**Kick-off: underwater work vehicle for cable survey**

Offshore survey contractors want a light work-class ROV (remotely operated vehicle) that finds and follows buried cables, then does small jobs on them in the same dive. Their present survey vehicles cannot do both. We will build about 12 a year.

**Work**
- Rated depth 2,000 m in sea water, IP68.
- Run ahead along a cable at 1.2 m/s. Hold position in a 0.8 m/s current from any side.
- Five-function manipulator that lifts 10 kg at 0.5 m or more from its base axis. It comes off with its equipment as one skid. It must hold its load if power or telemetry fails, and thrust must then stop.
- The pilot's camera looks ahead, straight up, straight down and to both sides.
- Carry the customer's cable tracker: three upright probes, 44 mm across, 840 mm apart, at least 650 mm ahead of the frame.

**Fits to existing equipment**
- The vehicle swims from the customer's garage on a 22 mm armoured tether. This brings 500 V DC for propulsion, 440 V three-phase, 375 V DC and one optical fibre, 17 kW in all.
- A flooded cable to one thruster must not stop the others.

**Size, mass and handling**
- With probes fitted and manipulator stowed: at most 2.7 m long, 2.0 m wide and 1.25 m high to the top of the lift eye.
- At most 550 kg in air.
- One lift point, good for 14 kN straight up and at 15 degrees to the side.
- In sea water: level within 3 degrees, and between neutral and 2 kg buoyant, so that a dead vehicle does not sink. Contractors add their own instruments, so leave 30 kg of spare lift.

Processes and suppliers are open.

---

**What 2,000 m decides**

The sea stands at 1,025 × 9.81 × 2,000 = 20.1 MPa. Each housing either resists that or is filled with oil and feels none of it. A dry thruster would have the sea pushing on its 15 mm shaft with 177 mm² × 20.1 MPa = 3.6 kN, about seven times the propeller's thrust, and a seal rubbing under full pressure. So thrusters, camera drives, valve pack and junction box are oil-filled, and a sprung diaphragm keeps each thruster's oil about 0.2 bar above the sea.

The controller, converter and fibre multiplexer stay dry in one pod. Its 6061-T6 tube is 200 mm outside and 170 mm inside at the seals. Hoop stress there is 2 × 20.1 × 100² / (100² − 85²) = 145 MPa, against 240 of yield. The caps are 58 mm thick. As solid discs they would see about 63 MPa, but nine threaded ports raise that to an estimated 180 MPa. This is the pod's weak spot, and it needs a pressure test.

Ordinary buoyancy foam would crush, so the floats are syntactic foam of about 385 kg/m³, which lifts 640 kg per cubic metre. The side plates, decks and inner frames are polypropylene. A welded aluminium frame would be stiffer, but it sinks and needs foam to carry it; polypropylene just floats and cannot corrode. It is routed from sheet, 25 mm for uprights and 20 mm for decks, and joined by M8 screws into steel barrel nuts, because threads in this plastic would creep.

**Thrust from every side**

Two thrusters ahead and one sideways would leave a single unit to face a beam current. I use four horizontal thrusters, turned 35 degrees from the keel, and two vertical ones. Each motor gives 15 N m at 1,400 rpm, or 2.2 kW, straight to a 250 mm propeller. An ideal open disc would make 790 N of that; I count on 510 N.

Ahead, that is 4 × 510 × cos 35° = 1,670 N. At 45 degrees it would be 1,440 N, and survey runs go ahead. Drag at 1.2 m/s on about 1.1 m² is ½ × 1,025 × 1.2 × 1.1 × 1.44 = 975 N. I expect to lose about a quarter of the thrust at that speed, which leaves 1,250 N.

The worst current comes from about 55 degrees off the bow, where the four make only 960 N. At 0.8 m/s, on 1.7 m², drag is 670 N. The rest must cover the tether's drag and the thrust lost to inflow.

The ducts are turned from cast nylon, with 2 mm of tip clearance. Nylon swells in water, so each duct slides on four radial aluminium rods and stays centred. At 36 propellers of each hand a year a mould is not worthwhile; they are laser-sintered in PA12 and sealed with paint.

**Ten kilos off the bow**

The arm lies across the bow when stowed and slews 90 degrees to point ahead. From slew axis to grip is 50 + 205 + 335 = 590 mm. With the arm straight and level, 10 kg puts 98 N × 0.54 m = 53 N m on the shoulder, and about 9 kg of links adds 24 N m. An electric joint like the camera's gives 15 N m, so it would have to grow fivefold and gain a brake. I choose hydraulic cylinders: 25 mm bore, 12 mm rod, 100 bar. The weaker stroke pulls 3.8 kN. At its worst lever of 26 mm the shoulder has 98 N m against 77. The elbow has 52 N m at 13.7 mm, against 42.

Counterbalance valves hold the load when pressure goes. A vane actuator rolls the wrist. It makes 25 N m, but the seals that carry the jaws' oil across the joint leave only about 8. Arm shells, forearm, yoke and jaws are milled from 6061, as castings make no sense at twelve a year; cylinder barrels, rods and pins are turned from 316.

Arm, valves and pump stand on a floor in their own skid, which hangs from the frame by four pinned links. Undoing four M12 bolts and two cable plugs frees it.

**Eyes and probes**

Two like modules pan and tilt the camera. Each has a 0.3 N m motor and a 100:1 strain wave gear, and half the ideal 30 N m is lost in gear and oil. The remaining 15 N m faces 1.7 kg × 9.81 × 0.182 m = 3 N m from the camera in air, plus the cradle.

The probes stand on an aluminium box-section boom. Hanging them from the skid would put them in the arm's way, so two channel rails reach forward from the upper deck, and the boom's underside is 640 mm above the skid's base. The probes' axes are 738 mm ahead of the frame. Sawn stock drilled in jigs suits both rails and boom.

**Hanging it all from one eye**

Plastic cannot carry the eye, so a welded 316 frame takes the load down to the inner frames. A plain 20 mm blade would be weak sideways. Two cross beams therefore rise beside it as flanges and make an H. At 14 kN and 15 degrees, the side pull is 3.62 kN. The shackle cannot tip sideways, so this pull acts through its bow, about 46 mm above the eye. The bare blade is worst about 50 mm below the eye, with 94 MPa of bending and 12 of tension; the flanges reach about 82 MPa. Yield is about 205.

Leaving out four more screws that also hold the vertical thrusters, eight M8 bolts pass the load into 25 mm polypropylene. The side pull loads one frame more, to about 3.47 kN a bolt, which is 17 MPa of bearing, where the plastic yields near 30. The shackle is rated for 2 t.

**Power, cables and building order**

Six thrusters at 5.2 A draw 15.6 kW, the pump about 1.0 and the instruments 0.4. Each thruster has its own fuse, an isolated data pair and its own enable line. Each kind of circuit has its own plug thread, so plugs of different kinds cannot be crossed. Lost telemetry drops the enable lines and centres the valves. The arm's eight moving hoses run in two tied bundles, with loops in the bow that pay out as it slews.

Thrusters, pod and skid are built on the bench. Pod, inner frames and lift frame go on the lower deck; then come the camera unit, upper deck, vertical thrusters and tether. Side plates precede the outer floats, which cover their barrel nuts. Each thruster sits in a clamp with two M6 screws.

**Check against the brief**

The model that follows still lacks three changes named below: the deeper float notch with its added foam, the thrusters' two-pole switches and the arm's slew switch. All three hold up its release, and so do the buyer's answers on the side view, the supply and the trim under load.

- Depth and IP68: to be tested. The depth sensor reads to 300 bar, as a 200 bar range would end at about 1,990 m, just short; at the same percentage, its error is half as large again.
- Speed and current: to be tested. The quartering current has the least margin. The tether's drag, at the length paid out, has to be worked out for both.
- Arm: the torque is met on paper, with 10 kg at 590 mm; the lift is to be tested. The arm has no position sensors, and shoulder, elbow and wrist may move only after it has slewed 70 degrees out from the bow. Nothing enforces this yet: a switch at the slew axis must keep their valves shut until then.
- Holding the load and stopping thrust: provided for; to be tested.
- Skid removal: met.
- Camera: partly missed. Ahead is met, though the middle probe stands in the picture, and so is straight down, once the stowed arm has slewed out of the way. The drives reach ±170 degrees of pan and ±90 of tilt, but the forward floats block the view beyond about 65 degrees to each side and 85 upward. Once tilted, it must stay within 20 degrees of ahead, to clear the frame. So it cannot look down to one side. To free the view straight up, the notch in the forward floats must reach further aft, with foam added at the bow for the lift this costs, as taking lead off the stern would dip the bow further; how far, and how much foam, have to be worked out. A question for the buyer: will 65 degrees to each side do, as the vehicle can turn, or must it carry side cameras, for which the multiplexer has no free video channel?
- Probes: met, 840 mm apart and 738 mm ahead.
- Supply and tether: not shown. The 17.0 kW has nothing in hand, rests on estimated efficiencies and leaves out the tether's drop of 21 V at 31 A, or 0.65 kW. The buyer must say whether the 17 kW is counted at the vehicle; if at the garage, the controller has to limit the thrusters' power. Socket and gland take the 22 mm tether.
- Flooded thruster cable: partly missed. Each thruster has its own fuse and isolated data pair, but its return has no fuse, so the insulation monitor can still trip the 500 V supply to all six. Each thruster's channel needs a two-pole switch that cuts off a leaking cable before the monitor trips; how to tell which cable leaks, whether that is quick enough to beat the monitor, and the room in the pod, have to be worked out.
- Size: met, at about 2.44 × 1.80 × 1.09 m.
- Mass: my budget is 345 + 50 + 20 = 415 kg, but dense foam and trim lead bring it nearer 465 kg before cables and oil. It should stay under 550; to be weighed.
- Lift: met on paper for lift frame, bolts and shackle; the whole path is to be proof-loaded. 14 kN is three times the weight only up to 475 kg.
- Trim: estimated at 1 kg buoyant and within 1.5 degrees before the float notch is deepened, which may cost more than that 1 kg; to be worked out again with the added foam and set in a tank. With 10 kg held out ahead, the bow dips about 13 degrees: 98 N × 1.34 m against 4.56 kN × an estimated 0.12 m between the centres of buoyancy and gravity. That is beyond 3 degrees, and a dead vehicle holding this load would sink. If the buyer wants the limits kept under load, it needs variable-buoyancy tanks at bow and stern, still to be sized.
- Spare lift: eleven lead blocks weigh about 38 kg in water and come off for instruments, so 30 kg is met, provided the added foam makes up for the deeper notch. They all sit aft, so equipment fitted forward means trimming again.

design.py (build123d, millimetres) builds the pieces and their assembly, and ends with product, the parts list, where each made piece names the folder of its shop programs. Part 1 of 7:

FILE: design.py
"""Electric light work-class ROV with a five-function arm skid and a cable-tracking boom. x to port, y aft, z up."""
import math
from functools import cache

from build123d import *


X, Y, Z = Vector(1, 0, 0), Vector(0, 1, 0), Vector(0, 0, 1)
SIDES = (1, -1)  # port, starboard
PITCH = {3: 0.5, 4: 0.7, 5: 0.8, 6: 1, 8: 1.25, 10: 1.5, 12: 1.75, 16: 2}  # ISO 261 coarse
CLEAR = {3: 3.4, 4: 4.5, 5: 5.5, 6: 6.6, 8: 9, 10: 11, 12: 13, 16: 17}  # ISO 273
COUNTERBORE = {3: 6.5, 4: 8, 5: 10, 6: 11, 8: 14}
CAP_HEAD = {3: (5.5, 2.5), 4: (7, 3), 5: (8.5, 4), 6: (10, 5), 8: (13, 6)}  # ISO 4762: head, key
BUTTON_HEAD = {4: (7.6, 2.5), 5: (9.5, 3), 6: (10.5, 4), 8: (14, 5)}  # ISO 7380: head, key
HEX_HEAD = {12: (18, 7.5), 16: (24, 10)}  # ISO 4017: flats, height
LOCK_NUT = {4: (7, 3.2, 5), 6: (10, 5.2, 7), 8: (13, 6.8, 9.2), 10: (16, 8.4, 11.4), 12: (18, 10.8, 14.4), 16: (24, 14.8, 19.6)}  # about ISO 7040
WASHER = {6: (6.4, 12, 1.6), 8: (8.4, 16, 1.6), 10: (10.5, 20, 2), 12: (13, 24, 2.5)}  # ISO 7089
CONTACT_WASHER = {4: (4.3, 7, 0.5), 5: (5.3, 9, 0.6), 6: (6.4, 10, 0.7), 8: (8.4, 13, 0.8)}  # serrated on both faces, they bite through a coat
CORD, GROOVE_W, GROOVE_DEEP = 2.5, 3.3, 2  # O-rings, squeezed 20%
SPIGOT_PLAY = 0.03  # off the radius of a sealed spigot, H8/f7


def polar(radius, angle):
    return radius * math.cos(math.radians(angle)), radius * math.sin(math.radians(angle))


def spot(x, y, z, way=Z, across=None):
    """The place of a hole or screw: its z points out of the work."""
    return Location(Plane((x, y, z), x_dir=across, z_dir=way))


def circle_of(radius, count, z, way=Z, first=0):
    return [spot(*polar(radius, first + 360 * k / count), z, way) for k in range(count)]


def radial(radius, count, z, first=0):
    angles = [first + 360 * k / count for k in range(count)]
    return [spot(*polar(radius, a), z, Vector(*polar(1, a)), Z) for a in angles]


def ring_groove(bore_r, z, way=1, width=GROOVE_W, deep=GROOVE_DEEP):
    """Corners of an O-ring groove in a spigot that fits a bore of this radius."""
    return [(bore_r - SPIGOT_PLAY, z), (bore_r - deep, z), (bore_r - deep, z + way * width), (bore_r - SPIGOT_PLAY, z + way * width)]


def lid_mouth(z):
    """Corners of a housing's mouth: wider than the O-ring where the screws cross it, then a lead-in to the sealing bore."""
    return [(LID_STEP_R + 0.5, z), (LID_STEP_R, z + 1), (LID_STEP_R, z + 10), (LID_BORE_R, z + 13)]


def lid_spigot(z):
    """Corners of the spigot that fits that mouth."""
    return [(LID_BORE_R - 0.6, z + 22), (LID_BORE_R - SPIGOT_PLAY, z + 21), *ring_groove(LID_BORE_R, z + LID_SEAL, -1),
            (LID_BORE_R - SPIGOT_PLAY, z + 10.5), (LID_STEP_R - 0.08, z + 9.7), (LID_STEP_R - 0.08, z)]


def port_relief(bore_r, z):
    """Corners of a ramped groove in a bore, which lets O-rings pass a port uncut; from high z to low."""
    return [(bore_r, z + 5.4), (bore_r + 0.8, z + 3.2), (bore_r + 0.8, z - 3.2), (bore_r, z - 5.4)]


# Thrusters. Along each one's own z: 0 at the duct's mouth, the motor below it; its x points to the pylon.
VECTOR_ANGLE, THRUSTER_X, THRUSTER_Y, THRUSTER_Z = 35, 315, 400, 455  # y from midships
VERTICAL_X, VERTICAL_Z = 298, 740
BODY_R, LID_BORE_R = 52, 47  # thrusters, pan and tilt modules and bottles share one bar and one clamp
LID_STEP_R, LID_SEAL = 48, 18.3
DUCT_R, DUCT_BORE_R, DUCT_LONG, PROP_R, BLADES, PROP_PITCH = 149, 127, 105, 125, 4, 200
NOSE_Z, NOSE_END, TAIL_Z, DOME_Z, DOME_END, CLAMP_Z, PORT_Z, ROD_Z, HUB_Z, HUB_END = -8, 42, -222, -262, -290, -130, -242, 20, 44, 90
STATOR_Z, STATOR_LONG, STATOR_R, ROTOR_R, AIR_GAP = -58, 120, 45, 30, 0.8
PAIR_Z, CARRIER_Z, CARRIER_T, SEAL_Z, DRIVE_PIN_Z, DRIVE_PIN_D, DRIVE_PIN_LONG = -42, -192, 8, 16, 50, 6, 35
PAIR_WIDE, SHIM_T, COLLAR_FLATS, COLLAR_LONG = 24, 1, 36, 12
CROWN_Z, CROWN_T, SPRING_SEAT_Z, SPRING_D, SPRING_WIRE = DOME_Z - 3, 3, -285, 45, 2.5  # the diaphragm at mid-stroke
STOP_Z, STOP_R = DOME_Z + 5, 24  # the lip in the end cap on which the piston stops, 7 from mid-stroke
DRIVE_Z, DRIVE_R, DRIVE_FLAT, DRIVE_HIGH, DRIVE_BASE = -205, 33.5, 22, 16, 6  # its baseplate sheds 65 W through carrier and end cap to the sea
LEAD_HOLE_R = 28.5
ROD_D, ROD_WALL, ROD_SEAT_R, ROD_LONG = 16, 4.5, 34.5, 108  # spokes through the duct's wall, along which the nylon is free to swell
# 7203 pair in the front wall, stator seat, carrier step
THRUSTER_HOUSING = [(17.5, -46), (17.5, PAIR_Z), (20, PAIR_Z), (20, -18.5), (20.5, -18), (31, -18), (31, -9.5), (31.6, NOSE_Z),
                    (BODY_R - 0.5, NOSE_Z), (BODY_R, NOSE_Z - 0.5), (BODY_R, TAIL_Z + 0.5), (BODY_R - 0.5, TAIL_Z),
                    *lid_mouth(TAIL_Z), (LID_BORE_R, CARRIER_Z), (STATOR_R + 0.5, CARRIER_Z),
                    (STATOR_R, CARRIER_Z + 0.5), (STATOR_R, STATOR_Z), (42, STATOR_Z), (42, -46)]
THRUSTER_NOSE = [(17, PAIR_Z + PAIR_WIDE + SHIM_T), (20, PAIR_Z + PAIR_WIDE + SHIM_T), (20, -17.7), (30.4, -17.7),
                 (31 - SPIGOT_PLAY, -17), *ring_groove(31, -15.2), (31 - SPIGOT_PLAY, NOSE_Z),
                 (BODY_R - 0.5, NOSE_Z), (BODY_R, NOSE_Z + 0.5), (BODY_R, 0), (36, 11), (36, 29), (29, NOSE_END), (16, NOSE_END), (16, 34),
                 (15.25, 34), (15.25, 30), (15, 29.5), (15, SEAL_Z), (9, SEAL_Z), (9, -4), (17, -4)]
SEAL_RING = [(8.5, 30), (14.7, 30), (14.7, 34.5), (16, 35.8), (16, 41), (15, NOSE_END), (8.5, NOSE_END)]  # M32 x 1.5
TAIL_JOURNAL_R, PAIR_JOURNAL_R, LAND_R = 7.505, 8.505, 7.49  # ground in one holding, the seal land without lead
SHAFT_THREAD, SHAFT_NUT_D, SHAFT_NUT_FACE, SHAFT_NUT_HIGH = 17, 28, 24, 7  # DIN 981 size 3, M17 x 1, which passes clear over the seal land
# 6002 journal, rotor seat, 7203 journal, the nut's thread, seal land, the washer's shoulder, M10
THRUSTER_SHAFT = [(0, -201), (7, -201), (TAIL_JOURNAL_R, -200.5), (TAIL_JOURNAL_R, CARRIER_Z), (9.5, CARRIER_Z), (9.5, -179), (12, -179), (12.48, -178.5),
                  (12.48, STATOR_Z), (14.5, STATOR_Z), (14.5, -52), (11, -52), (11, PAIR_Z), (PAIR_JOURNAL_R, PAIR_Z), (PAIR_JOURNAL_R, -20), (8, -19.5),
                  (7.7, -19.5), (7.7, -17), (SHAFT_THREAD / 2, -17), (SHAFT_THREAD / 2, -9), (LAND_R, -8), (LAND_R, HUB_END - 0.3), (7.2, HUB_END), (3.9, HUB_END),
                  (3.9, HUB_END + 3), (5, HUB_END + 3), (5, 106), (4, 107), (0, 107)]
BEARING_CARRIER = [(16.5, CARRIER_Z), (46.5, CARRIER_Z), (LID_BORE_R - 0.05, CARRIER_Z - 0.5), (LID_BORE_R - 0.05, CARRIER_Z - CARRIER_T),
                   (34.7, CARRIER_Z - CARRIER_T), (34.7, DRIVE_Z), (14, DRIVE_Z), (14, -201.6), (16.02, -201.6), (16.02, CARRIER_Z - 0.5)]
THRUSTER_END_CAP = [(35, -200), *lid_spigot(TAIL_Z), (BODY_R - 0.5, TAIL_Z), (BODY_R, TAIL_Z - 0.5), (BODY_R, DOME_Z + 0.5),
                    (BODY_R - 0.5, DOME_Z), (39, DOME_Z), (39, DOME_Z + 4), (35, DOME_Z + 4),
                    (35, STOP_Z), (STOP_R + 0.6, STOP_Z), (STOP_R, STOP_Z + 0.6), (STOP_R, STOP_Z + 3), (35, STOP_Z + 3)]
THRUSTER_DOME = [(33, DOME_Z), (BODY_R - 0.5, DOME_Z), (BODY_R, DOME_Z - 0.5), (BODY_R, DOME_END, 20), (11.5, DOME_END), (10, DOME_END + 1.5),
                 (10, SPRING_SEAT_Z), (SPRING_D / 2 + 0.5, SPRING_SEAT_Z), (SPRING_D / 2 + 0.5, -282), (33, -282, 4)]
DIAPHRAGM_PISTON = [(0, CROWN_Z), (28, CROWN_Z, 1.5), (28, CROWN_Z - 10), (SPRING_D / 2 + 0.5, CROWN_Z - 10), (SPRING_D / 2 + 0.5, CROWN_Z - CROWN_T),
                    (0, CROWN_Z - CROWN_T)]
DUCT = [(DUCT_BORE_R, 0, 10), (DUCT_R, 0, 10), (DUCT_R, 30), (139, DUCT_LONG, 3), (131, DUCT_LONG, 3), (DUCT_BORE_R, 86)]
BLADE_EDGE, BLADE_ROWS = 2, [(18, 40, 25), (46, 66, 15), (74, 88, 10), (101, 106, 6.5), (128, 118, 4)]  # radius, chord, thickness
CLAMP_WIDE, CLAMP_EAR, CLAMP_BOLT, CLAMP_GAP, SADDLE_HIGH, CAP_R, CAP_EAR = 40, 74, 66, 1, 68, 60, 13
PYLON_T, PYLON_FOOT, PYLON_BOLT, SADDLE_BOLT = 30, 50, 36, 11
SLEEVE_D, SLEEVE_FLANGE, SLEEVE_T, SLEEVE_SINK, SLEEVE_LONG = 14, 36, 4, 9, 10.9  # carries a pylon's screw through the deck
PYLON_SLEEVE = [(4.3, -SLEEVE_LONG), (SLEEVE_D / 2 - 0.5, -SLEEVE_LONG), (SLEEVE_D / 2 - 0.1, 0.4 - SLEEVE_LONG), (SLEEVE_D / 2 - 0.1, 0), (SLEEVE_FLANGE / 2, 0),
                (SLEEVE_FLANGE / 2, SLEEVE_T - 0.5), (SLEEVE_FLANGE / 2 - 0.5, SLEEVE_T), (4.3, SLEEVE_T)]
NOSE_SCREWS = circle_of(42, 4, 12)
LID_SCREW_SEAT = 1.5
END_CAP_SCREWS = radial(BODY_R, 4, TAIL_Z + 7, 45)
DOME_SCREWS = circle_of(45.5, 4, DOME_END, -Z, 45)
DUCT_SCREWS = radial(DUCT_R, 4, ROD_Z, 45)
DRIVE_SCREWS = circle_of(27, 2, DRIVE_Z, -Z, 90)
CARRIER_PIN = spot(0, 40, CARRIER_Z - CARRIER_T, -Z)  # between blind holes in carrier and end cap
THRUSTER_PORT, BLEED_PORT, FILL_PORT, _ = radial(BODY_R, 4, PORT_Z)
THRUSTER_ANODES = radial(BODY_R, 1, -34)  # in the housing's front wall
CLAMP_SCREWS = [spot(-CAP_EAR, s * CLAMP_BOLT, 0, -X) for s in SIDES]
SADDLE_SCREWS = [spot(BODY_R - 1, 0, s * SADDLE_BOLT, -X) for s in SIDES]
ELBOW_OUT, ELBOW_TAIL = 56, 36  # right-angle hose plug
SPOT_FACE, PLUG_LONG = 2, 66  # under a connector; from its seat to where the cable leaves the plug
PLUG_WAY = 26  # passes a sensor's plug of 17
# Each kind of circuit has its own insert and coupling thread, so that no plug fits another kind's socket
COUPLING = {"sensor": 12, "fibre": 14, "instrument": 18, "tooling": 20, "thruster": 22, "power": 36}
STEM = {"fibre": 16, "instrument": 16, "tooling": 16, "thruster": 16, "power": 32}  # pitch 1.5
POD_STEM = {**STEM, "thruster": 24}  # in the pod, each stem holds a header
ANODE_SEAT, ANODE_TAP = 4, 9.5  # small anodes, on masked seats

# Frame
HALF_WIDE, LENGTH, PLATE_T, DECK_T, EDGE_R = 480, 1400, 25, 20, 5
INSIDE_X, MID_Y = HALF_WIDE - PLATE_T, LENGTH // 2
SKID_HIGH, FLOOR_Z, LOWER_Z, UPPER_Z, PLATE_TOP, SHOULDER_Z, SILL_Z = 160, 12, 165, 690, 885, 812, 257  # decks by their undersides
FLOOR_TOP, LOWER_TOP, UPPER_TOP = FLOOR_Z + DECK_T, LOWER_Z + DECK_T, UPPER_Z + DECK_T
PORTHOLE = (565, 930, 62, 205)  # the oval that side plate and skid share: y, y, z, z
SIDE_OUTLINE = [(0, SKID_HIGH, 14), (PORTHOLE[0], SKID_HIGH, 8), (PORTHOLE[0] + 25, PORTHOLE[3], 60), (PORTHOLE[1] - 25, PORTHOLE[3], 60),
                (PORTHOLE[1], SKID_HIGH, 8), (LENGTH, SKID_HIGH, 14), (LENGTH, PLATE_TOP, 50), (165, PLATE_TOP, 45), (125, SHOULDER_Z, 25),
                (33, SHOULDER_Z, 35), (36, 560, 400), (56, 345, 60), (0, 305, 45)]
SIDE_WINDOW = [(104, 683, 25), (1320, 683, 25), (1335, SILL_Z, 160), (138, SILL_Z, 150), (106, 540, 400)]
SKID_OUTLINE = [(0, 0, 35), (LENGTH, 0, 35), (LENGTH, SKID_HIGH, 14), (PORTHOLE[1], SKID_HIGH, 8), (PORTHOLE[1], PORTHOLE[2], 70),
                (PORTHOLE[0], PORTHOLE[2], 70), (PORTHOLE[0], SKID_HIGH, 8), (0, SKID_HIGH, 35)]
LOWER_BOLTS_Y, UPPER_BOLTS_Y, FLOOR_BOLTS_Y = (80, 480, 1010, 1320), (90, 190, 290, 480, 930, 1220, 1360), (60, 200, 520, 980, 1320)
LINKS_Y, LINK_Z, LINK_WIDE, LINK_T = (260, 1160), (125, 220), 40, 6  # skid links
BARREL_IN, BARREL_D, BARREL_LONG, EDGE_HOLE = 25, 16, 18, 50  # in a deck, a barrel nut stands on a ledge at the height of its bolt
INNER_X, RIB_Z, PILLAR_Y, INNER_BOLTS_Y = 125, 648, 235, (260, 520, 900, 1140)
RIB_RELIEF = UPPER_Z - 8  # lets the camera's tail swing by
RIB_EYE = (70, 666)  # a lashing hole in the rib's nose
INNER_OUTLINE = [(PILLAR_Y - 10, UPPER_Z), (PILLAR_Y - 10, RIB_RELIEF, 7), (40, RIB_RELIEF), (40, RIB_Z, 30), (PILLAR_Y, RIB_Z, 30), (PILLAR_Y, LOWER_TOP), (LENGTH - PILLAR_Y, LOWER_TOP),
                 (LENGTH - PILLAR_Y, RIB_Z, 30), (LENGTH - 40, RIB_Z, 30), (LENGTH - 40, UPPER_Z)]
INNER_WINDOWS = [(285, 490, 225, 640), (560, 860, 225, 530), (940, 1115, 225, 425)]
WELL_Y = (530, 870)  # the upper deck's cut-outs for the vertical thrusters
WASH_D, HEAD_SINK, NUT_SINK = 270, 7, 5  # holes under the vertical thrusters; heads under the floats; nuts under the skid
TOOLING_HOLES = [(s * x, y) for s in SIDES for x, y in ((400, 45), (400, 130), (400, 210), (320, 90), (240, 50), (240, 140))]
SIDE_BOLTS = {z: [spot(s * HALF_WIDE, y, z + DECK_T / 2, X * s) for s in SIDES for y in ys]
              for z, ys in ((FLOOR_Z, FLOOR_BOLTS_Y), (LOWER_Z, LOWER_BOLTS_Y), (UPPER_Z, UPPER_BOLTS_Y))}
INNER_BOLTS = [(s * (INNER_X + PLATE_T / 2), y) for s in SIDES for y in INNER_BOLTS_Y]

FLOAT_X, NOTCH_X, NOTCH_Y, NOTCH_R, FLOAT_R, ARCH_R = 450, 150, 290, 130, 32, 140
NOSE_Y, STEP_Y, CROWN_Y, FORE_END, AFT_Y, AFT_END = 50, 215, 285, 548, 870, 1340
NOSE_TOP, FORE_TOP, AFT_TOP = 893, 982, 992
GRIP_X, GRIP_Z, GRIP_LONG, GRIP_HIGH, GRIP_DEEP = 235, 775, 76, 22, 20  # the slot in each nose
GUARD_X, GUARD_Y, GUARD_R, GUARD_HIGH, GUARD_FLOOR, LEAD_OFFSET = 322, 142, 66, 68, 5, 26
FORE_RODS, AFT_RODS, ROD_SINK = [(400, 440), (220, 455)], [(s * 300, y) for s in SIDES for y in (980, 1250)], 30
CENTRE_FLARE, CENTRE_RODS, FLOAT_GAP = 30, [(30, 590), (-30, 835)], 3  # the centre float is waisted between the vertical ducts
CENTRE_FOOT, CENTRE_INSET = 52, 18  # its foot is set in, beside the ducts' mouths
EYE_RECESS, EYE_RECESS_DEEP = (-72, 72, 615, 805, 28), 56  # round the lift blade: x, x, y, y, radius
DECK_FLOAT, DECK_FLOAT_T, DECK_FLOAT_SINK = (160, 450, 342, FORE_END), 76, 20  # under the upper deck: x, x, y, y

# Lift frame and tether termination
LIFT_Y, EYE_Z, CHEEK_T, CHEEK_HALF, CHEEK_Z, BEAM_T, BEAM_HALF, BLADE_T = 710, 1065, 10, 115, (555, 685), 10, 60, 20
# The beams rise as the blade's flanges and make an H of it; above them the hanger swings level in any direction, clear of the floats
BEAM_Z, HORN_Z, HORN_ROOT, HORN_TIP, EYE_R, NECK_Z = (585, 675), 970, 45, 20, 26, EYE_Z - 48
BLADE_HOLE, BLADE_HOLES_Z = 70, (720, 815, 910)
CHEEK_BOLTS = [(LIFT_Y + e * 95, z) for e in SIDES for z in (580, 660)]
PYLON_BOLTS = [(MID_Y, VERTICAL_Z + CLAMP_Z + e * PYLON_BOLT) for e in SIDES]
STRAP_LONG, STRAP_T, STRAP_GAP, SOCKET_FLAT, TETHER_D, TETHER_X, TETHER_Y, TETHER_HOLE = 220, 6, 72, 31, 22, -45, 590, 56
SHACKLE_D, SHACKLE_JAW, SHACKLE_WIDE, SHACKLE_LEG, SHACKLE_WAIST, SHACKLE_FLARE, BOW_R = 16, 21, 58, 18, 14, 40, 29.5
SPOOL_R, SPOOL_RIM = 15, 19  # the spool lies in the shackle's bow, square to its bolt, so the lift swings both ways
SPOOL_Z = EYE_Z + SHACKLE_LEG + polar(BOW_R + SHACKLE_WAIST, SHACKLE_FLARE)[1] + BOW_R - SHACKLE_D / 2 - SPOOL_R
SOCKET = spot(0, LIFT_Y, SPOOL_Z + STRAP_LONG, Z, Y)
SPOOL_END = [(CLEAR[16] / 2, STRAP_GAP / 2), (SPOOL_RIM - 0.5, STRAP_GAP / 2), (SPOOL_RIM, STRAP_GAP / 2 - 0.5), (SPOOL_RIM, 9), (SPOOL_R, 9)]
LIFT_SPACER = SPOOL_END + [(r, -z) for r, z in reversed(SPOOL_END)]
TRUNNION_COLLAR = STRAP_GAP / 2 - SOCKET_FLAT
TRUNNION_SEAT = TRUNNION_COLLAR + STRAP_T + 0.4
SOCKET_TRUNNION = [(0, -8), (7.4, -8), (7.95, -7.5), (7.95, 0), (12, 0), (12, TRUNNION_COLLAR), (8, TRUNNION_COLLAR), (8, TRUNNION_SEAT), (4.7, TRUNNION_SEAT),
                   (4.7, TRUNNION_SEAT + 3), (6, TRUNNION_SEAT + 3), (6, 31), (4.8, 32), (0, 32)]  # spigot, collar, journal, M12
SOCKET_CONE = [(12, 70), (16.5, 10), (16.5, -24)]  # the tether's armour is fanned out and potted in it
TETHER_SOCKET = [*SOCKET_CONE, (32, -24), (34, -22), (34, 24), (20, 62), (20, 90), (12, 90, 5)]
BEND_STIFFENER = [(20.1, 64), (28, 64), (28, 100), (14, 240), (11.5, 240), (11.5, 90), (20.1, 90)]

# Cable-tracking boom
RAIL_Z, RAIL_HIGH, RAIL_WIDE, RAIL_WALL, RAIL_END, RAIL_MITRE = 692, 60, 25, 5, 330, 40
RAIL_RAKE = RAIL_HIGH * math.tan(math.radians(RAIL_MITRE))
FLANGE = [(RAIL_WALL, RAIL_HIGH / 2 - RAIL_WALL), (RAIL_WIDE, RAIL_HIGH / 2 - RAIL_WALL), (RAIL_WIDE, RAIL_HIGH / 2), (0, RAIL_HIGH / 2)]
CHANNEL = FLANGE + [(x, -z) for x, z in reversed(FLANGE)]
BOOM_Y, BOOM_DEEP, BOOM_TOP, BOOM_HIGH, BOOM_WALL, BOOM_HALF = -770, 25, 690, 50, 3, 900  # y of its aft face
SENSORS_X, SENSOR_D, SENSOR_TOP, HOLDER_WIDE, HOLDER_TOP = (840, 0, -840), 44, 995, 64, 724
HOLDER_BOLTS = [spot(s * 23, -BOOM_DEEP, BOOM_TOP - BOOM_HIGH / 2 + e * 15, -Y) for s in SIDES for e in SIDES]
SENSOR_Z, SENSOR_LEAD_Z, SENSOR_OUTLET_D = 654, 648, 10
SENSOR_SCREW = spot(0, HOLDER_WIDE, BOOM_TOP, Y)
HOLDER_COLLAR_D, HOLDER_COLLAR = 53, 7
FILLER_LONG, FILLER_PLAY = 120, 0.7
KNEE_LIP, KNEE_X, KNEE_RAIL_Y, KNEE_RAIL_Z = 8, (450, 490, 530), (BOOM_Y + 36, BOOM_Y + 70), 680
KNEE_ANODE, RISER_ANODE = (463, BOOM_Y + 53, BOOM_TOP - 22), spot(-PLATE_T, 0, 22, -X)  # for boom and rails
STERN_RAIL_Y, STERN_RAIL_Z, STERN_Y = (1180, 1600), 712, 1555
RISER_HIGH, RISER_OUT, RISER_LONG, RISER_BOLT = 54, 36, 56, 17  # it leans out over the rail
MAGNETOMETER_ENDS = (-85, 60)  # along its z, which points to the bow
CAGE_R, CAGE_BAR, CAGE_BARS, CAGE_END, CAGE_HUB_R = 56, 9, 6, 130, 19

# Pan and tilt unit: two like modules. Along each one's own z: 0 at the output face, the body below it. Insides
# The full pan needs the camera about level: once it is tilted, the controller keeps the pan within 20 degrees of ahead, clear of ribs and pillars
PAN_Y, TILT_Z, TILT_POSE, PAN_RANGE, TILT_RANGE = 130, 545, 12, (-170, 170), (-90, 90)
PAN_Z, MODULE_PORT_Z, MODULE_NOSE_Z, MODULE_TAIL_Z, MODULE_END, PAN_CLAMP_Z = TILT_Z - SADDLE_HIGH, -111, -17, -146, -175, -68
OUTPUT_BEARING_Z, SPLINE_Z, SPLINE_T, MOTOR_SEAT_Z, MOTOR_END_Z, LID_FLOOR_Z = -27, -54, 9, -68, -96, -160
PILOT_R, CARRIER_R, GEAR_PLAY = 8, 42, 0.003  # the seats that centre the strain wave gear, H6/h6
MODULE_HOUSING = [(27, SPLINE_Z), (27, OUTPUT_BEARING_Z), (38, OUTPUT_BEARING_Z), (38, MODULE_NOSE_Z - 1.5), (38.6, MODULE_NOSE_Z),
                  (BODY_R - 0.5, MODULE_NOSE_Z), (BODY_R, MODULE_NOSE_Z - 0.5), (BODY_R, MODULE_TAIL_Z + 0.5), (BODY_R - 0.5, MODULE_TAIL_Z),
                  *lid_mouth(MODULE_TAIL_Z), (LID_BORE_R, -123.5), (CARRIER_R + 0.5, -123.5), (CARRIER_R, -123),
                  (CARRIER_R, MOTOR_SEAT_Z), (35.5, MOTOR_SEAT_Z), (35, MOTOR_SEAT_Z + 0.5), (35, SPLINE_Z)]
MODULE_NOSE = [(29, -12.9), (29, -26.3), (29.5, -26.8), (37.4, -26.8), (38 - SPIGOT_PLAY, -26), *ring_groove(38, -24.2),
               (38 - SPIGOT_PLAY, MODULE_NOSE_Z), (BODY_R - 0.5, MODULE_NOSE_Z), (BODY_R, MODULE_NOSE_Z + 0.5), (BODY_R, -2, 8), (28, -2),
               (27.5, -2.5), (27.5, -9.5), (26.5, -9.5), (26.5, -12.9)]
MODULE_LID = [(0, LID_FLOOR_Z), (35, LID_FLOOR_Z), (35, -124), *lid_spigot(MODULE_TAIL_Z),
              (BODY_R - 0.5, MODULE_TAIL_Z), (BODY_R, MODULE_TAIL_Z - 0.5), (BODY_R, MODULE_END, 24), (0, MODULE_END)]
HUB_PILOT_D, HUB_PILOT = 18, 3  # centres saddle or tilt arm on the hub, and leads the bobbin's O-ring in at 20 degrees
OUTPUT_HUB = [(7.7, HUB_PILOT), (HUB_PILOT_D / 2 - 0.4, HUB_PILOT), (HUB_PILOT_D / 2 - SPIGOT_PLAY, HUB_PILOT - 0.5), (HUB_PILOT_D / 2 - SPIGOT_PLAY, 0),
              (22, 0), (22.5, -1), (22.5, -11.8), (21.3, -11.8), (21.3, -13), (22.5, -13), (22.5, OUTPUT_BEARING_Z), (24.3, OUTPUT_BEARING_Z),
              (24.3, -30), (PILOT_R - GEAR_PLAY, -30), (PILOT_R - GEAR_PLAY, -32.1), (PILOT_R - 0.4, -32.5), (5.4, -32.5), (5, -32.1), (5, -16), (7, -16), (7, HUB_PILOT - 2)]
MOTOR_CARRIER = [(12.4, MOTOR_SEAT_Z), (CARRIER_R - 0.5, MOTOR_SEAT_Z), (CARRIER_R - GEAR_PLAY, MOTOR_SEAT_Z - 0.5), (CARRIER_R - GEAR_PLAY, MOTOR_END_Z),
                 (30.5, MOTOR_END_Z), (30, MOTOR_END_Z + 0.5), (30, -81), (28, -81), (28, -80), (10.8, -80), (10.8, -78), (11.99, -78), (11.99, MOTOR_SEAT_Z - 0.4)]  # 6802 pair in N7
MOTOR_SHAFT = [(5.5, -55), (7.1, -55), (7.505, -55.4), (7.505, -63), (8.8, -63), (8.8, MOTOR_SEAT_Z), (7.505, MOTOR_SEAT_Z), (7.505, -93.6), (7.1, -94), (5.5, -94)]
WIRE_TUBE = [(4, -18), (4.7, -18), (4.98, -18.6), (4.98, -102.6), (4.7, -103), (4, -103)]
WIRE_BOBBIN = [(4, -8), (7, -8), (8, -7), (8, -2.4), (6.9, -2.4), (6.9, 0), (9.5, 0), (9.5, 1), (7 - SPIGOT_PLAY, 1),
               *ring_groove(7, 24, 1, 2, 1.2), (7 - SPIGOT_PLAY, 29), (6.4, 30), (4, 30)]
MODULE_NOSE_SCREWS = circle_of(45, 4, -2, first=45)
MODULE_LID_SCREWS = radial(BODY_R, 4, MODULE_TAIL_Z + 7, 45)
MODULE_PORT, MODULE_OIL_PORT = radial(BODY_R, 1, MODULE_PORT_Z) + radial(BODY_R, 1, -34, 180)
MODULE_ANODES = radial(BODY_R, 1, -33, 270)
HUB_SCREWS = circle_of(16, 4, 0, first=45)
FLEXSPLINE_SCREWS = circle_of(11, 6, -30, -Z)
SPLINE_SCREWS = circle_of(31, 6, SPLINE_Z, -Z)
MOTOR_SCREWS = circle_of(38.5, 3, MOTOR_SEAT_Z, -Z, 60)
MODULE_BOARD_SCREWS = circle_of(27, 2, LID_FLOOR_Z, first=90)
MODULE_BOARD_D, BOARD_T, SPACER_HIGH = 66, 1.6, 4
CAMERA_R, CAMERA_LONG, CAMERA_UP, CAMERA_FRONT = 40, 220, 182, -80
TILT_ARM_T, CRADLE_LONG, CRADLE_FOOT, CRADLE_EAR, STRAP_BOLT = 10, 64, 79, 62, 54
CRADLE_SCREWS_Y, CRADLE_SCREW_UP = (-20, 0, 20), 87
CRADLE_ANODE = spot(-62, CRADLE_LONG / 2, 97, Y)
CRADLE_BLANKS = [spot(s * 48, -CRADLE_LONG / 2, CAMERA_UP - 35, -Y) for s in SIDES]  # blanking screws in the seats for scaling lasers
PAN = spot(0, PAN_Y, PAN_Z, Z, -X)  # its port faces starboard
TILT = spot(MODULE_PORT_Z, PAN_Y, TILT_Z, -X, -Z)  # its port faces down, on the pan axis
HEAD = Pos(0, PAN_Y, TILT_Z) * Rot(TILT_POSE, 0, 0)
PAN_SEAT = spot(0, PAN_Y, PAN_Z + PAN_CLAMP_Z, Z, Y)

# Lamps and instruments
# The camera unit's clamp sits on a bearer between the inner frames' pillars
BEARER_Y, BEARER_Z, BEARER_NOSE, BEARER_BAR, BEARER_BAR_Y = PAN_Y + SADDLE_HIGH, PAN_Z + PAN_CLAMP_Z, CLAMP_EAR + 2, 28, 260
BEARER_BOLTS = [(BEARER_BAR_Y, BEARER_Z + e * 11) for e in SIDES]
BEARER_BAY_Y, BEARER_BAY_HALF = 256, (74, 100)  # a bay in its aft edge takes the camera's tail when it looks straight up
BEARER_ANODE = spot(0, BEARER_BAY_Y, BEARER_Z, Y)
BEND_K = 0.43
# The low lamp's bracket: a shelf under the pan module, and a cheek that slants up past it to the bearer
BRACKET_T, BRACKET_R, BRACKET_SLANT, SHELF_X, SHELF_Y, SHELF_Z = 4, 6, 78, (-22, 49), (8, 186), 288
CHEEK_TOP_Y, BRACKET_TAB, BRACKET_TAB_END = (-32, 108), 36, 238
BRACKET_SCREWS = [spot(BEARER_NOSE + BRACKET_T, y, BEARER_Z + 4, X) for y in (209, 227)]
FENDER_T, FENDER_RIM, FENDER_SCREWS = 12, 7, [(34, 26), (34, 172)]
LAMP_R, LAMP_LONG, STALK_LONG, LAMP_X, LAMP_Y, LOW_LAMP_Y = 38, 84, 40, 388, 40, 26
HANGERS = [(LAMP_X, LAMP_Y), (-LAMP_X, LAMP_Y), (-300, 1355), (0, 1355)]
BEACON_X, BEACON_Y, BEACON_D, BEACON_Z, BEACON_CLAMPS_Z, BEACON_BOLTS_Y = 420, -58, 50, (288, 760), (400, 500), (72, 96)
BEACON_PINCH = spot(-BEACON_D / 2 - 22, -14, 0, -Y)
PROFILER_X, PROFILER_Y, PROFILER_Z, PROFILER_TOP = -303, 209, 322, 52
PROFILER_SCREWS = [spot(s * 14, 0, PROFILER_TOP) for s in SIDES]
HANGER_T, HANGER_R, HANGER_WIDE, HANGER_TAB = 6, 10, 44, 42  # carries the profiler from the starboard pillar
# It looks at the seabed through slots in deck, skid floor and backing plate, from 15 degrees outboard to 25 inboard
SOUND_Z, SOUND_FAN, SOUND_HALF = PROFILER_Z - 64, (-15, 25), (20, 28)
HEADING_SEAT, HEADING_BOLTS = Pos(90, 1370, UPPER_TOP), [(s * 27, 0) for s in SIDES]  # behind the aft float, far from the 500 V rail
BALLAST_SIZE, BALLAST_PITCH = (190, 60, 30), 70
# With syntactic floats these stacks of lead trim the vehicle about level and 1 kg buoyant in sea water; they come off for payload
BALLAST = {(305, 1368): 4, (305, 1306): 4, (-325, 1368): 3}
BALLAST_BOLTS = [(x + s * BALLAST_PITCH, y) for x, y in BALLAST for s in SIDES]
TRACKER_SEAT = spot(275, 470, LOWER_TOP + SADDLE_HIGH, -Y, -Z)
# The subsea sockets that the instruments come with
TRACKER_ENDS, SONAR_PORT, HEADING_PORT = (-50, 170), spot(0, LEAD_OFFSET, 0, -Z), spot(0, 0, 0, -Z)
TRACKER_PORTS = {"tracker": spot(0, -20, TRACKER_ENDS[0], -Z), "magnetometer": spot(0, 20, TRACKER_ENDS[0], -Z), "port gradiometer": spot(12, 26, TRACKER_ENDS[1]),
                 "middle gradiometer": spot(-26, 0, TRACKER_ENDS[1]), "starboard gradiometer": spot(12, -26, TRACKER_ENDS[1])}
BOX_OIL_SEAT = spot(-240, 940, LOWER_TOP + SADDLE_HIGH, -Y, -Z)  # to one side, so that the pod slides out astern
STERN_SEAT = spot(HALF_WIDE + RISER_OUT, STERN_Y, STERN_RAIL_Z + RAIL_HIGH / 2 + RISER_HIGH + SADDLE_HIGH, -Y, -Z)

# Five-function arm, stowed to port. Links are drawn along x from their own pivot.
SLEW_X, ARM_Y, ARM_Z, SHOULDER_OFF, UPPER_ARM = -388, -52, 98, 50, 205
SLEW_RANGE, SHOULDER_RANGE, ELBOW_RANGE, ROLL_RANGE = (-90, 0), (-45, 45), (-63, 60), (-90, 90)  # from level and straight
SHOULDER_POSE, ELBOW_POSE = -3, 9  # as stowed
LEVER, ELBOW_LEVER, RAM_MID, RAM_SHUT, RAM_STROKE, RAM_BORE, RAM_ROD, OIL_BAR = 40, 33, 171, 143, 58, 25, 12, 100
LEVER_ARMS = {"arm slew": (26, LEVER), "shoulder": (26, LEVER), "elbow": (13.7, ELBOW_LEVER)}  # least and most over the range
ARM_GAP, ARM_PLATE_T, TONGUE, FORK, PIN_D, BUSH_D, SPIGOT_D = 60, 15, 57.6, 14.4, 16, 18, 12
ANCHOR_D, EYE_BUSH_D, EYE_WIDE, SPACER_D, ROD_EYE_WIDE = 20, 22, 22, 26, 14
BASE_T, BASE_GAP, SLEW_RAM_Z, BASE_SINK, BUSH_PRESS = 12, 97, 68, 2.5, 0.05
PIN_SEAT = {6: 5.98, 10: 9.97}  # reamed undersize for the m6 cross pins
SLEW_LUG, SLEW_ANCHOR = polar(LEVER, 225), (-36, 172)  # from the slew axis
BASE_HOLES, BASE_DOWELS = [(x, y) for x in (24, 58) for y in (82, 180)], [(41, 100), (41, 162)]
BASE_BOLTS = [(SLEW_X + x, ARM_Y + y) for x, y in BASE_HOLES]
BACKING, BACKING_T, BACKING_BOLTS = (-INSIDE_X + 2, -105, 20, 320), 10, [(-435, 290), (-235, 300), (-125, 304), (-125, 36)]  # under the floor
# The bushes insulate the links from each other, so each has an anode
BASE_ANODE, YOKE_ANODE, SHELL_ANODE = spot(41, 192, BASE_GAP / 2, Y), spot(-42, TONGUE / 2, 14, Y), (182, -12)
FOREARM_ANODE, JAW_BODY_ANODE = spot(82, 48, -25, Y), spot(211, 33, -25, Y)
YOKE_BLANKS = [spot(x, -TONGUE / 2, z, -Y) for x in (-59, -37) for z in (6, 30)]  # blanking screws in the seats for tools
FOREARM_BLANKS = [spot(72, -48, s * 31, -Y) for s in SIDES]
ARM_PINS = [(0, 0), (UPPER_ARM, 0), (RAM_MID, -LEVER), (UPPER_ARM - RAM_MID, 30)]  # shoulder, elbow, and their cylinders' anchors
SHOULDER = Pos(SLEW_X + SHOULDER_OFF, ARM_Y, ARM_Z)
UPPER_LINK = SHOULDER * Rot(0, -SHOULDER_POSE, 0)
ELBOW = UPPER_LINK * Pos(UPPER_ARM, 0, 0) * Rot(0, -ELBOW_POSE, 0)
# The upper arm is two shells that close over the cylinders. They lie flush with the forearm, and their round ends lap it at the elbow
ARM_HALF, ARM_TOP, ARM_BELLY, ARM_EDGE_R, SHELL_WALL, SHELL_ROOF, LAP_R, LAP_PLAY = 48, 57, -68, 5, 6, 5, 64, 0.5
SHELL_T, ROOF_ENDS, SHELL_WINDOWS = ARM_HALF - ARM_GAP / 2, (26, 174), [(54, 156, -30, 27, 12), (20, 36, -32, 12, 7)]
HOSE_TIE = (115, 38, -42)  # along the upper arm, and the heights of the two bundles
WRIST = ELBOW * spot(0, 0, 0, X, Y)
BODY_U, CONE_U, WRIST_END, SHAFT_END, JAW_BODY_END, ACTUATOR_D, ACTUATOR_LONG = 43, 108, 195, 200, 264, 66, 52
# From the bore's mouth: M30 x 1, a lead-in, a land on which the piston's seal clears the port, and a second lead-in
GLAND_D, GLAND_R = 30, 13.5
GLAND_SEAT = [(12.5, -26.6), (GLAND_R, -23.8), (GLAND_R, -12.9), (14.5, -10.2), (14.5, -8.5), (GLAND_D / 2, -8.5), (GLAND_D / 2, 0)]
RAM_MOUTH, RAM_R, PISTON_Z, ELBOW_STEM, BANJO_TAIL = 116, 19, -108, 4.5, spot(16, 0, 6, X)
WIPER_Z, ROD_SEAL_Z, ROD_LIP, ROD_R = -0.5, -12, 0.3, 5.97  # from the sea inward: wiper, O-ring, rod seal; the rods take 0.02 of hard chrome
RAM_PORTS = [spot(RAM_R, 0, z, X, Z) for z in (22.5, 95.5)]
CYLINDER_BARREL = [(0, -RAM_R), (RAM_R, -RAM_R, RAM_R - 1), (RAM_R, RAM_MOUTH - 1), (RAM_R - 1, RAM_MOUTH),
                   *[(r, RAM_MOUTH + z) for r, z in reversed(GLAND_SEAT)], (12.5, 19), (0, 19)]
CYLINDER_GLAND = [(6.02, -23), (9, -23), (9, -18), (GLAND_R - 0.5, -18), (GLAND_R - SPIGOT_PLAY, -17.2), *ring_groove(GLAND_R, -15.5, 1, 2, 1.2),
                  (GLAND_R - SPIGOT_PLAY, -8), (14.4, -8), (GLAND_D / 2, -7.4), (GLAND_D / 2, -2), (14.2, -2), (14.2, 0), (17, 0), (17, 2.5), (16.5, 3),
                  (9.3, 3), (9, 2.5), (9, WIPER_Z), (6.02, WIPER_Z), (6.02, -3), (7.6, -3), (7.6, -5.6), (6.02, -5.6),
                  (6.02, ROD_SEAL_Z + 4), (8.5, ROD_SEAL_Z + 4), (8.5, ROD_SEAL_Z), (6.02, ROD_SEAL_Z)]
PISTON = [(4, -16), (7, -16), (7, -12), (12, -12), (12.5 - SPIGOT_PLAY, -11.2), *ring_groove(12.5, -7.6), (12.5 - SPIGOT_PLAY, -0.5), (12, 0), (4, 0)]
ROD_STUD = [(0, -15), (3.2, -15), (4, -14.2), (4, -2.5), (3.2, -2.5), (3.2, 0), (5.4, 0), (ROD_R, 1.5)]  # M8, from the rod's shoulder
PISTON_ROD = [*[(r, PISTON_Z + z) for r, z in ROD_STUD], (ROD_R, -12), (12, -12, 5), (12, 12, 11), (0, 12)]
JAW_ROD_LONG, WRIST_PORTS_U, SHAFT_PORTS_U, WRIST_SEALS_U, SHAFT_R = 47.2, (150, 172), (150, 178.5), (140, 159.5, 183), 28
SWIVEL_R, WRIST_BUSH_R, REAR_BUSH_U, REAR_FLANGE_U, FRONT_BUSH_U = SHAFT_R + 0.06, 30, (CONE_U + 7.2, 130), CONE_U + 9.2, 188
SWIVEL_GROOVE, SWIVEL_SQUEEZE = (3.2, 3.75), 0.45  # width and depth for the swivel's rotary seals, and their energiser's squeeze
JAW_ROD = [*ROD_STUD, *[(r, JAW_ROD_LONG - z) for r, z in reversed(ROD_STUD)]]
WRIST_CONE = [(33, CONE_U), (47.5, CONE_U), (48, CONE_U + 0.5), (48, 142), (34.5, WRIST_END, 2), (WRIST_BUSH_R, WRIST_END), (WRIST_BUSH_R, FRONT_BUSH_U),
              (SWIVEL_R, FRONT_BUSH_U), *[corner for u in reversed(WRIST_PORTS_U) for corner in port_relief(SWIVEL_R, u)], (SWIVEL_R, REAR_BUSH_U[1] + 1.5),
              (SWIVEL_R + 0.5, REAR_BUSH_U[1]), (WRIST_BUSH_R, REAR_BUSH_U[1]), (WRIST_BUSH_R, REAR_FLANGE_U), (33, REAR_FLANGE_U)]
# The shaft runs in these two bushes, and the rear one takes a pull on the jaws
BUSH_BORE_R, BUSH_SKIN_R = SHAFT_R + 0.04, WRIST_BUSH_R + 0.04
REAR_WRIST_BUSH = [(BUSH_BORE_R + 0.8, REAR_BUSH_U[0]), (32.7, REAR_BUSH_U[0]), (32.7, REAR_FLANGE_U), (BUSH_SKIN_R, REAR_FLANGE_U), (BUSH_SKIN_R, REAR_BUSH_U[1] - 1),
                   (BUSH_SKIN_R - 0.4, REAR_BUSH_U[1] - 0.3), (BUSH_BORE_R, REAR_BUSH_U[1] - 0.3), (BUSH_BORE_R, REAR_BUSH_U[0] + 2.2)]
FRONT_WRIST_BUSH = [(BUSH_BORE_R + 0.4, FRONT_BUSH_U), (BUSH_SKIN_R - 0.4, FRONT_BUSH_U), (BUSH_SKIN_R, FRONT_BUSH_U + 0.7), (BUSH_SKIN_R, WRIST_END),
                    (BUSH_BORE_R, WRIST_END), (BUSH_BORE_R, FRONT_BUSH_U + 0.7)]
# The roll shaft is the jaw cylinder's barrel, and the rotor of its swivel
ROLL_SHAFT = [(0, CONE_U + 1), (31, CONE_U + 1), (31, CONE_U + 7), (SHAFT_R - SPIGOT_PLAY, CONE_U + 7),
              *ring_groove(SHAFT_R, WRIST_SEALS_U[0], 1, *SWIVEL_GROOVE), *ring_groove(SHAFT_R, WRIST_PORTS_U[0] - 3, 1, 6, 1.5),
              *ring_groove(SHAFT_R, WRIST_SEALS_U[1], 1, *SWIVEL_GROOVE), *ring_groove(SHAFT_R, WRIST_PORTS_U[1] - 1, 1, 9.5, 1.5),
              *ring_groove(SHAFT_R, WRIST_SEALS_U[2], 1, *SWIVEL_GROOVE), (SHAFT_R - SPIGOT_PLAY, SHAFT_END - 1),
              (SHAFT_R - 0.6, SHAFT_END), *[(r, SHAFT_END + z) for r, z in reversed(GLAND_SEAT)], (12.5, 146), (0, 146)]
CONE_SCREWS, JAW_BODY_SCREWS = circle_of(40, 2, CONE_U, -Z, 25) + circle_of(40, 2, CONE_U, -Z, -25), circle_of(21.5, 4, SHAFT_END)
CONE_PORTS = [spot(r, 0, u, X, Z) for r, u in zip((43.5, 38), WRIST_PORTS_U)]
ACTUATOR_PORTS = [spot(ACTUATOR_D / 2 - 1, 0, u, X) for u in (72, 92)]
FITTING_NECK = 17  # brings the hexagon of the actuator's fittings outside the forearm
ACTUATOR_SCREWS = circle_of(14, 2, CONE_U - ACTUATOR_LONG, -Z, 90)
JAW_PIVOT, JAW_LEVER, JAW_LONG, JAW_T, JAW_POSE, JAW_OPEN, JAW_LINK, LINK_THICK, CROSSHEAD_PIN = (250, 36), (-4, -23), 122, 24, 16, 24, 24, 8, 12
CLAW_WIDE, HEEL_T, FINGER_ROOT, FINGER_GAP = 52, 13, 96, 22
# The stowed jaw body lies on a rest, which takes a knock on the arm into the skid before the slew cylinder reaches its end
JAW_BODY_HALF, REST_X, REST_BOLTS_Y, REST_END = 33, 100, (40, 140), 175
REST_BOLTS = [(REST_X + PLATE_T / 2, y) for y in REST_BOLTS_Y]
ARM_REST = [(15, FLOOR_TOP), (REST_END, FLOOR_TOP), (REST_END, FLOOR_TOP + 45, 20), (30, ARM_Z + 22, 30), (ARM_Y + JAW_BODY_HALF, ARM_Z + 22, 7),
            (ARM_Y + JAW_BODY_HALF, ARM_Z - 30, 7)]
# A jaw as it lies shut, from its pivot: a broad claw, thinned to a tang in the jaw body; its heel passes beside the other jaw's and closes the throat
JAW_OUTLINE = [(-12, 12, 11), (24, 15, 20), (92, -1, 40), (JAW_LONG, -20, 12), (JAW_LONG, -35.8, 2), (109, -35.8), (100, -21, 7), (74, -19, 9), (64, -35.8),
               (16, -35.8), (6, -30, 9), (-11, -30, 6.5)]
JAW_SHOULDER = [(-20, 20), (26, 20), (16, -4, 10), (16, -40), (-20, -40)]
JAW_HEEL = [(16, -30), (16, -44, 5), (53, -56, 7), (64, -35.8), (64, -30)]
HEEL_RECESS = [(10, -40), (10, -27), (60, -12, 8), (72, -40)]

# Hydraulics and floats in the skid
PACK_HALF, PACK_LONG, MANIFOLD_T, COVER_HIGH, COVER_WALL, COVER_SEAT, GASKET_T, GASKET_FITTED = 82, 210, 40, 86, 14, 50, 2, 1.6
PACK = Pos(-318, 335, FLOOR_TOP + MANIFOLD_T)
VALVES_X, VALVE_Y, VALVE_HIGH, GALLERY_Z, SERVICE_Z = (-48, -24, 0, 24, 48), 56, 28, -10, (-19, -30)
# Under each valve: a regulator in its pressure line, set to 0.6 l/min for a cylinder, 0.3 for the jaw and 0.16 for the wrist,
# and a counterbalance valve in each service line, which holds the load and yields to an overload
STACK, STACK_T = ("Counterbalance plate", "Regulator plate"), 17
VALVE_Z = len(STACK) * STACK_T

COVER_BLEED, PACK_ANODES = spot(0, 180, COVER_HIGH - 0.5), [spot(s * 56, PACK_LONG, -MANIFOLD_T / 2, Y) for s in SIDES]
COVER_SCREWS = [(s * (PACK_HALF - 7), y) for s in SIDES for y in (12, 105, 198)] + [(0, PACK_LONG - 7), (0, 7)]
PACK_FEET = [(s * 35, y) for s in SIDES for y in (100, 190)]
MANIFOLD_FEET = [(PACK.position.X + x, PACK.position.Y + y) for x, y in PACK_FEET]
# Banjos in two staggered rows, their hoses upward, so that a socket reaches each bolt from the bow
SERVICE_PORTS = [spot(x + s * 6, 0, z, -Y, Z) for x in VALVES_X for s, z in zip((-1, 1), SERVICE_Z)]
GALLERY_PORTS = [spot(PACK_HALF, VALVE_Y + s * 8, GALLERY_Z, X) for s in SIDES]  # pressure, tank
VALVE_BOARD, VALVE_BOARD_Y = (120, 72), 146
PUMP_SEATS = [spot(0, y, FLOOR_TOP + SADDLE_HIGH, Y, -Z) for y in (740, 960)]
PUMP_ENDS, FILTER_D, FILTER_LONG = (-80, 300), 32, 60
PUMP_OUTLET = spot(0, 20, PUMP_ENDS[0], -Z, X)
SKID_OIL_SEAT = spot(0, 1290, FLOOR_TOP + SADDLE_HIGH, Y, -Z)
SKID_FLOAT_SIZE, SKID_FLOAT_PITCH, SKID_FLOATS = (268, 292, 126), 92, [(44, 418), (314, 418)]
SKID_FLOAT_RODS = [(x, y + s * SKID_FLOAT_PITCH) for x, y in SKID_FLOATS for s in SIDES]

# Electronics pod, at one atmosphere for 2000 m, and the oil-filled junction box
POD_R, POD_BORE_R, POD_SEAL_R, POD_Y, POD_LONG, POD_Z, CAP_FLANGE, CAP_SPIGOT = 100, 84, 85, 521, 500, 320, 36, 22
POD_TUBE_END = [(POD_R, 1), (POD_R - 1, 0), (POD_SEAL_R + 0.8, 0), (POD_SEAL_R, 2.5), (POD_SEAL_R, 25), (POD_BORE_R, 27)]
POD_TUBE = POD_TUBE_END + [(r, POD_LONG - z) for r, z in reversed(POD_TUBE_END)]
POD_SEALS_Z = (-18, -10)
POD_CAP = [(0, -CAP_SPIGOT), (POD_SEAL_R - 0.8, -CAP_SPIGOT), (POD_SEAL_R - SPIGOT_PLAY, 1.5 - CAP_SPIGOT),
           *[corner for z in POD_SEALS_Z for corner in ring_groove(POD_SEAL_R, z, 1, 4, 2.4)], (POD_SEAL_R - SPIGOT_PLAY, 0), (POD_R, 0),
           (POD_R, CAP_FLANGE, 3), (0, CAP_FLANGE)]
POD_CAPS = [spot(0, POD_Y, POD_Z, -Y, X), spot(0, POD_Y + POD_LONG, POD_Z, Y, -X)]
POD_PORTS, POD_SCREWS = circle_of(58, 8, CAP_FLANGE) + [spot(0, 0, CAP_FLANGE)], circle_of(92.5, 4, CAP_FLANGE, first=22.5)
POD_ANODES = circle_of(83, 2, CAP_FLANGE, first=157.5)
CAP_EARTH, LEAK_PROBE = spot(0, 30, -CAP_SPIGOT, -Z), spot(0, -76, -CAP_SPIGOT, -Z, X)  # inside the fore cap
LEAK_SCREW = LEAK_PROBE * Pos(20, -3, 0)
POD_SERVES = [("camera unit", "tracker", "lamps", "sonar", "profiler", "fore starboard thruster", "vertical port thruster", "fore port thruster"),
              ("stern lamp", "fibre", "power", "stern camera", "valve pack", "aft port thruster", "vertical starboard thruster", "aft starboard thruster", "heading")]
POD_SADDLES_Y, POD_BOLT_X, POD_EAR, POD_EAR_HIGH = (600, 960), 112, 124, 70
POD_FEET = [(s * POD_BOLT_X, y) for y in POD_SADDLES_Y for s in SIDES]
POD_CLAMP_SCREWS = [spot(-POD_EAR_HIGH, s * POD_BOLT_X, 0, -X) for s in SIDES]
TRAY_T, TRAY_HALF, TRAY_ENDS, TRAY_NOTCH, TRAY_DROP, STANDOFF = 3, 80.8, (96, 380), (222, 262), 21, 10
FOOT_LONG, FOOT_HIGH, FOOT_HALF, FOOT_NECK, FOOT_SEAT = 114, 16, 60, 28, 20  # the foot leads the converter's 40 W into the fore cap and the sea
TRAY = Pos(0, POD_Y + CAP_SPIGOT, POD_Z - TRAY_DROP)
CONTROLLER, CONTROLLER_Y, FUSE_BOARD, FUSE_BOARDS_Y = (120, 110), 175, (96, 82), (203, 291)
ISOLATOR, ISOLATORS_Y, ISOLATOR_PITCH = (96, 44), (138, 356), 30
UNITS_Y = {"Fibre multiplexer": 297, "Converter": 62}
UNIT_SIZES = {"Fibre multiplexer": (100, 56, 18), "Converter": (117, 61, 13)}
UNITS_Z = {"Fibre multiplexer": TRAY_T, "Converter": 0}
FOOT_SCREWS = [spot(s * 20, FOOT_SEAT, -FOOT_HIGH / 2, Y) for s in SIDES]
TRAY_SCREWS = [(s * 42, 105) for s in SIDES]
RING_T = 0.8  # of an earth wire's ring
FOOT_EARTHS = [spot(x, 84, -FOOT_HIGH, -Z) for x in (-36, 0, 36)] + [spot(0, 20, 0)]
TRAY_EARTHS = [spot(x, 370, 0, -Z) for x in (56, -55, -70)] + [spot(70, 358, TRAY_T)]
BOX_Y, BOX_Z, BOX_DEEP, BOX_HALF, BOX_LID_T, GLAND_DROP = 1000, 555, 80, 68, 12, 25
BOX = spot(0, BOX_Y, BOX_Z, Y, -X)  # its open side faces aft
BOX_BOLTS = [(BOX_Y - BOX_DEEP / 2, BOX_Z + e * 30) for e in SIDES]
BOX_SCREWS = [(x, e * (BOX_HALF - 7)) for x in (-108, -36, 36, 108) for e in SIDES] + [(s * 110, 0) for s in SIDES]
BOX_OIL_INLET = spot(80, -30, BOX_LID_T)
BOX_OIL_OUTLET = spot(-70, -GLAND_DROP, -BOX_DEEP, -Z)  # on to the pan and tilt unit
BOX_PORTS = {"power": (0, 20), "fibre": (60, 20), "tooling": (-60, 20)}
BOX_BLEED, BOX_ANODES = spot(0, BOX_HALF, -BOX_DEEP / 2, Y), [spot(s * 108, 0, -BOX_DEEP, -Z) for s in SIDES]
STRIP, STRIP_WAYS, STRIP_PITCH, STRIP_HIGH, STRIP_EAR = Pos(0, 28, 10 - BOX_DEEP), 12, 8, 18, 6.5
BOX_EARTH = spot(80, -20, 10 - BOX_DEEP)
STRIP_SCREWS = [spot(s * (STRIP_WAYS * STRIP_PITCH / 2 + 7), 0, 0) for s in SIDES]

# The boards' connectors, by what they serve: reference, family, x, y, nets from pin 1
THRUSTER_AMPS = 5.2  # 2.2 kW at the shaft, 85% through drive and motor
AUX, THRUSTER_BUS, VIDEO, STERN_VIDEO = ["AUX_A", "AUX_B"], ["THR_A", "THR_B", "ENABLE", "COMMON"], ["VIDEO1_P", "VIDEO1_N"], ["VIDEO2_P", "VIDEO2_N"]
THRUSTER_LOGIC = ["GND", "THR_TX", "THR_DE", "THR_RX", "RUN"]  # to the isolator boards, which give each thruster a floating bus of its own
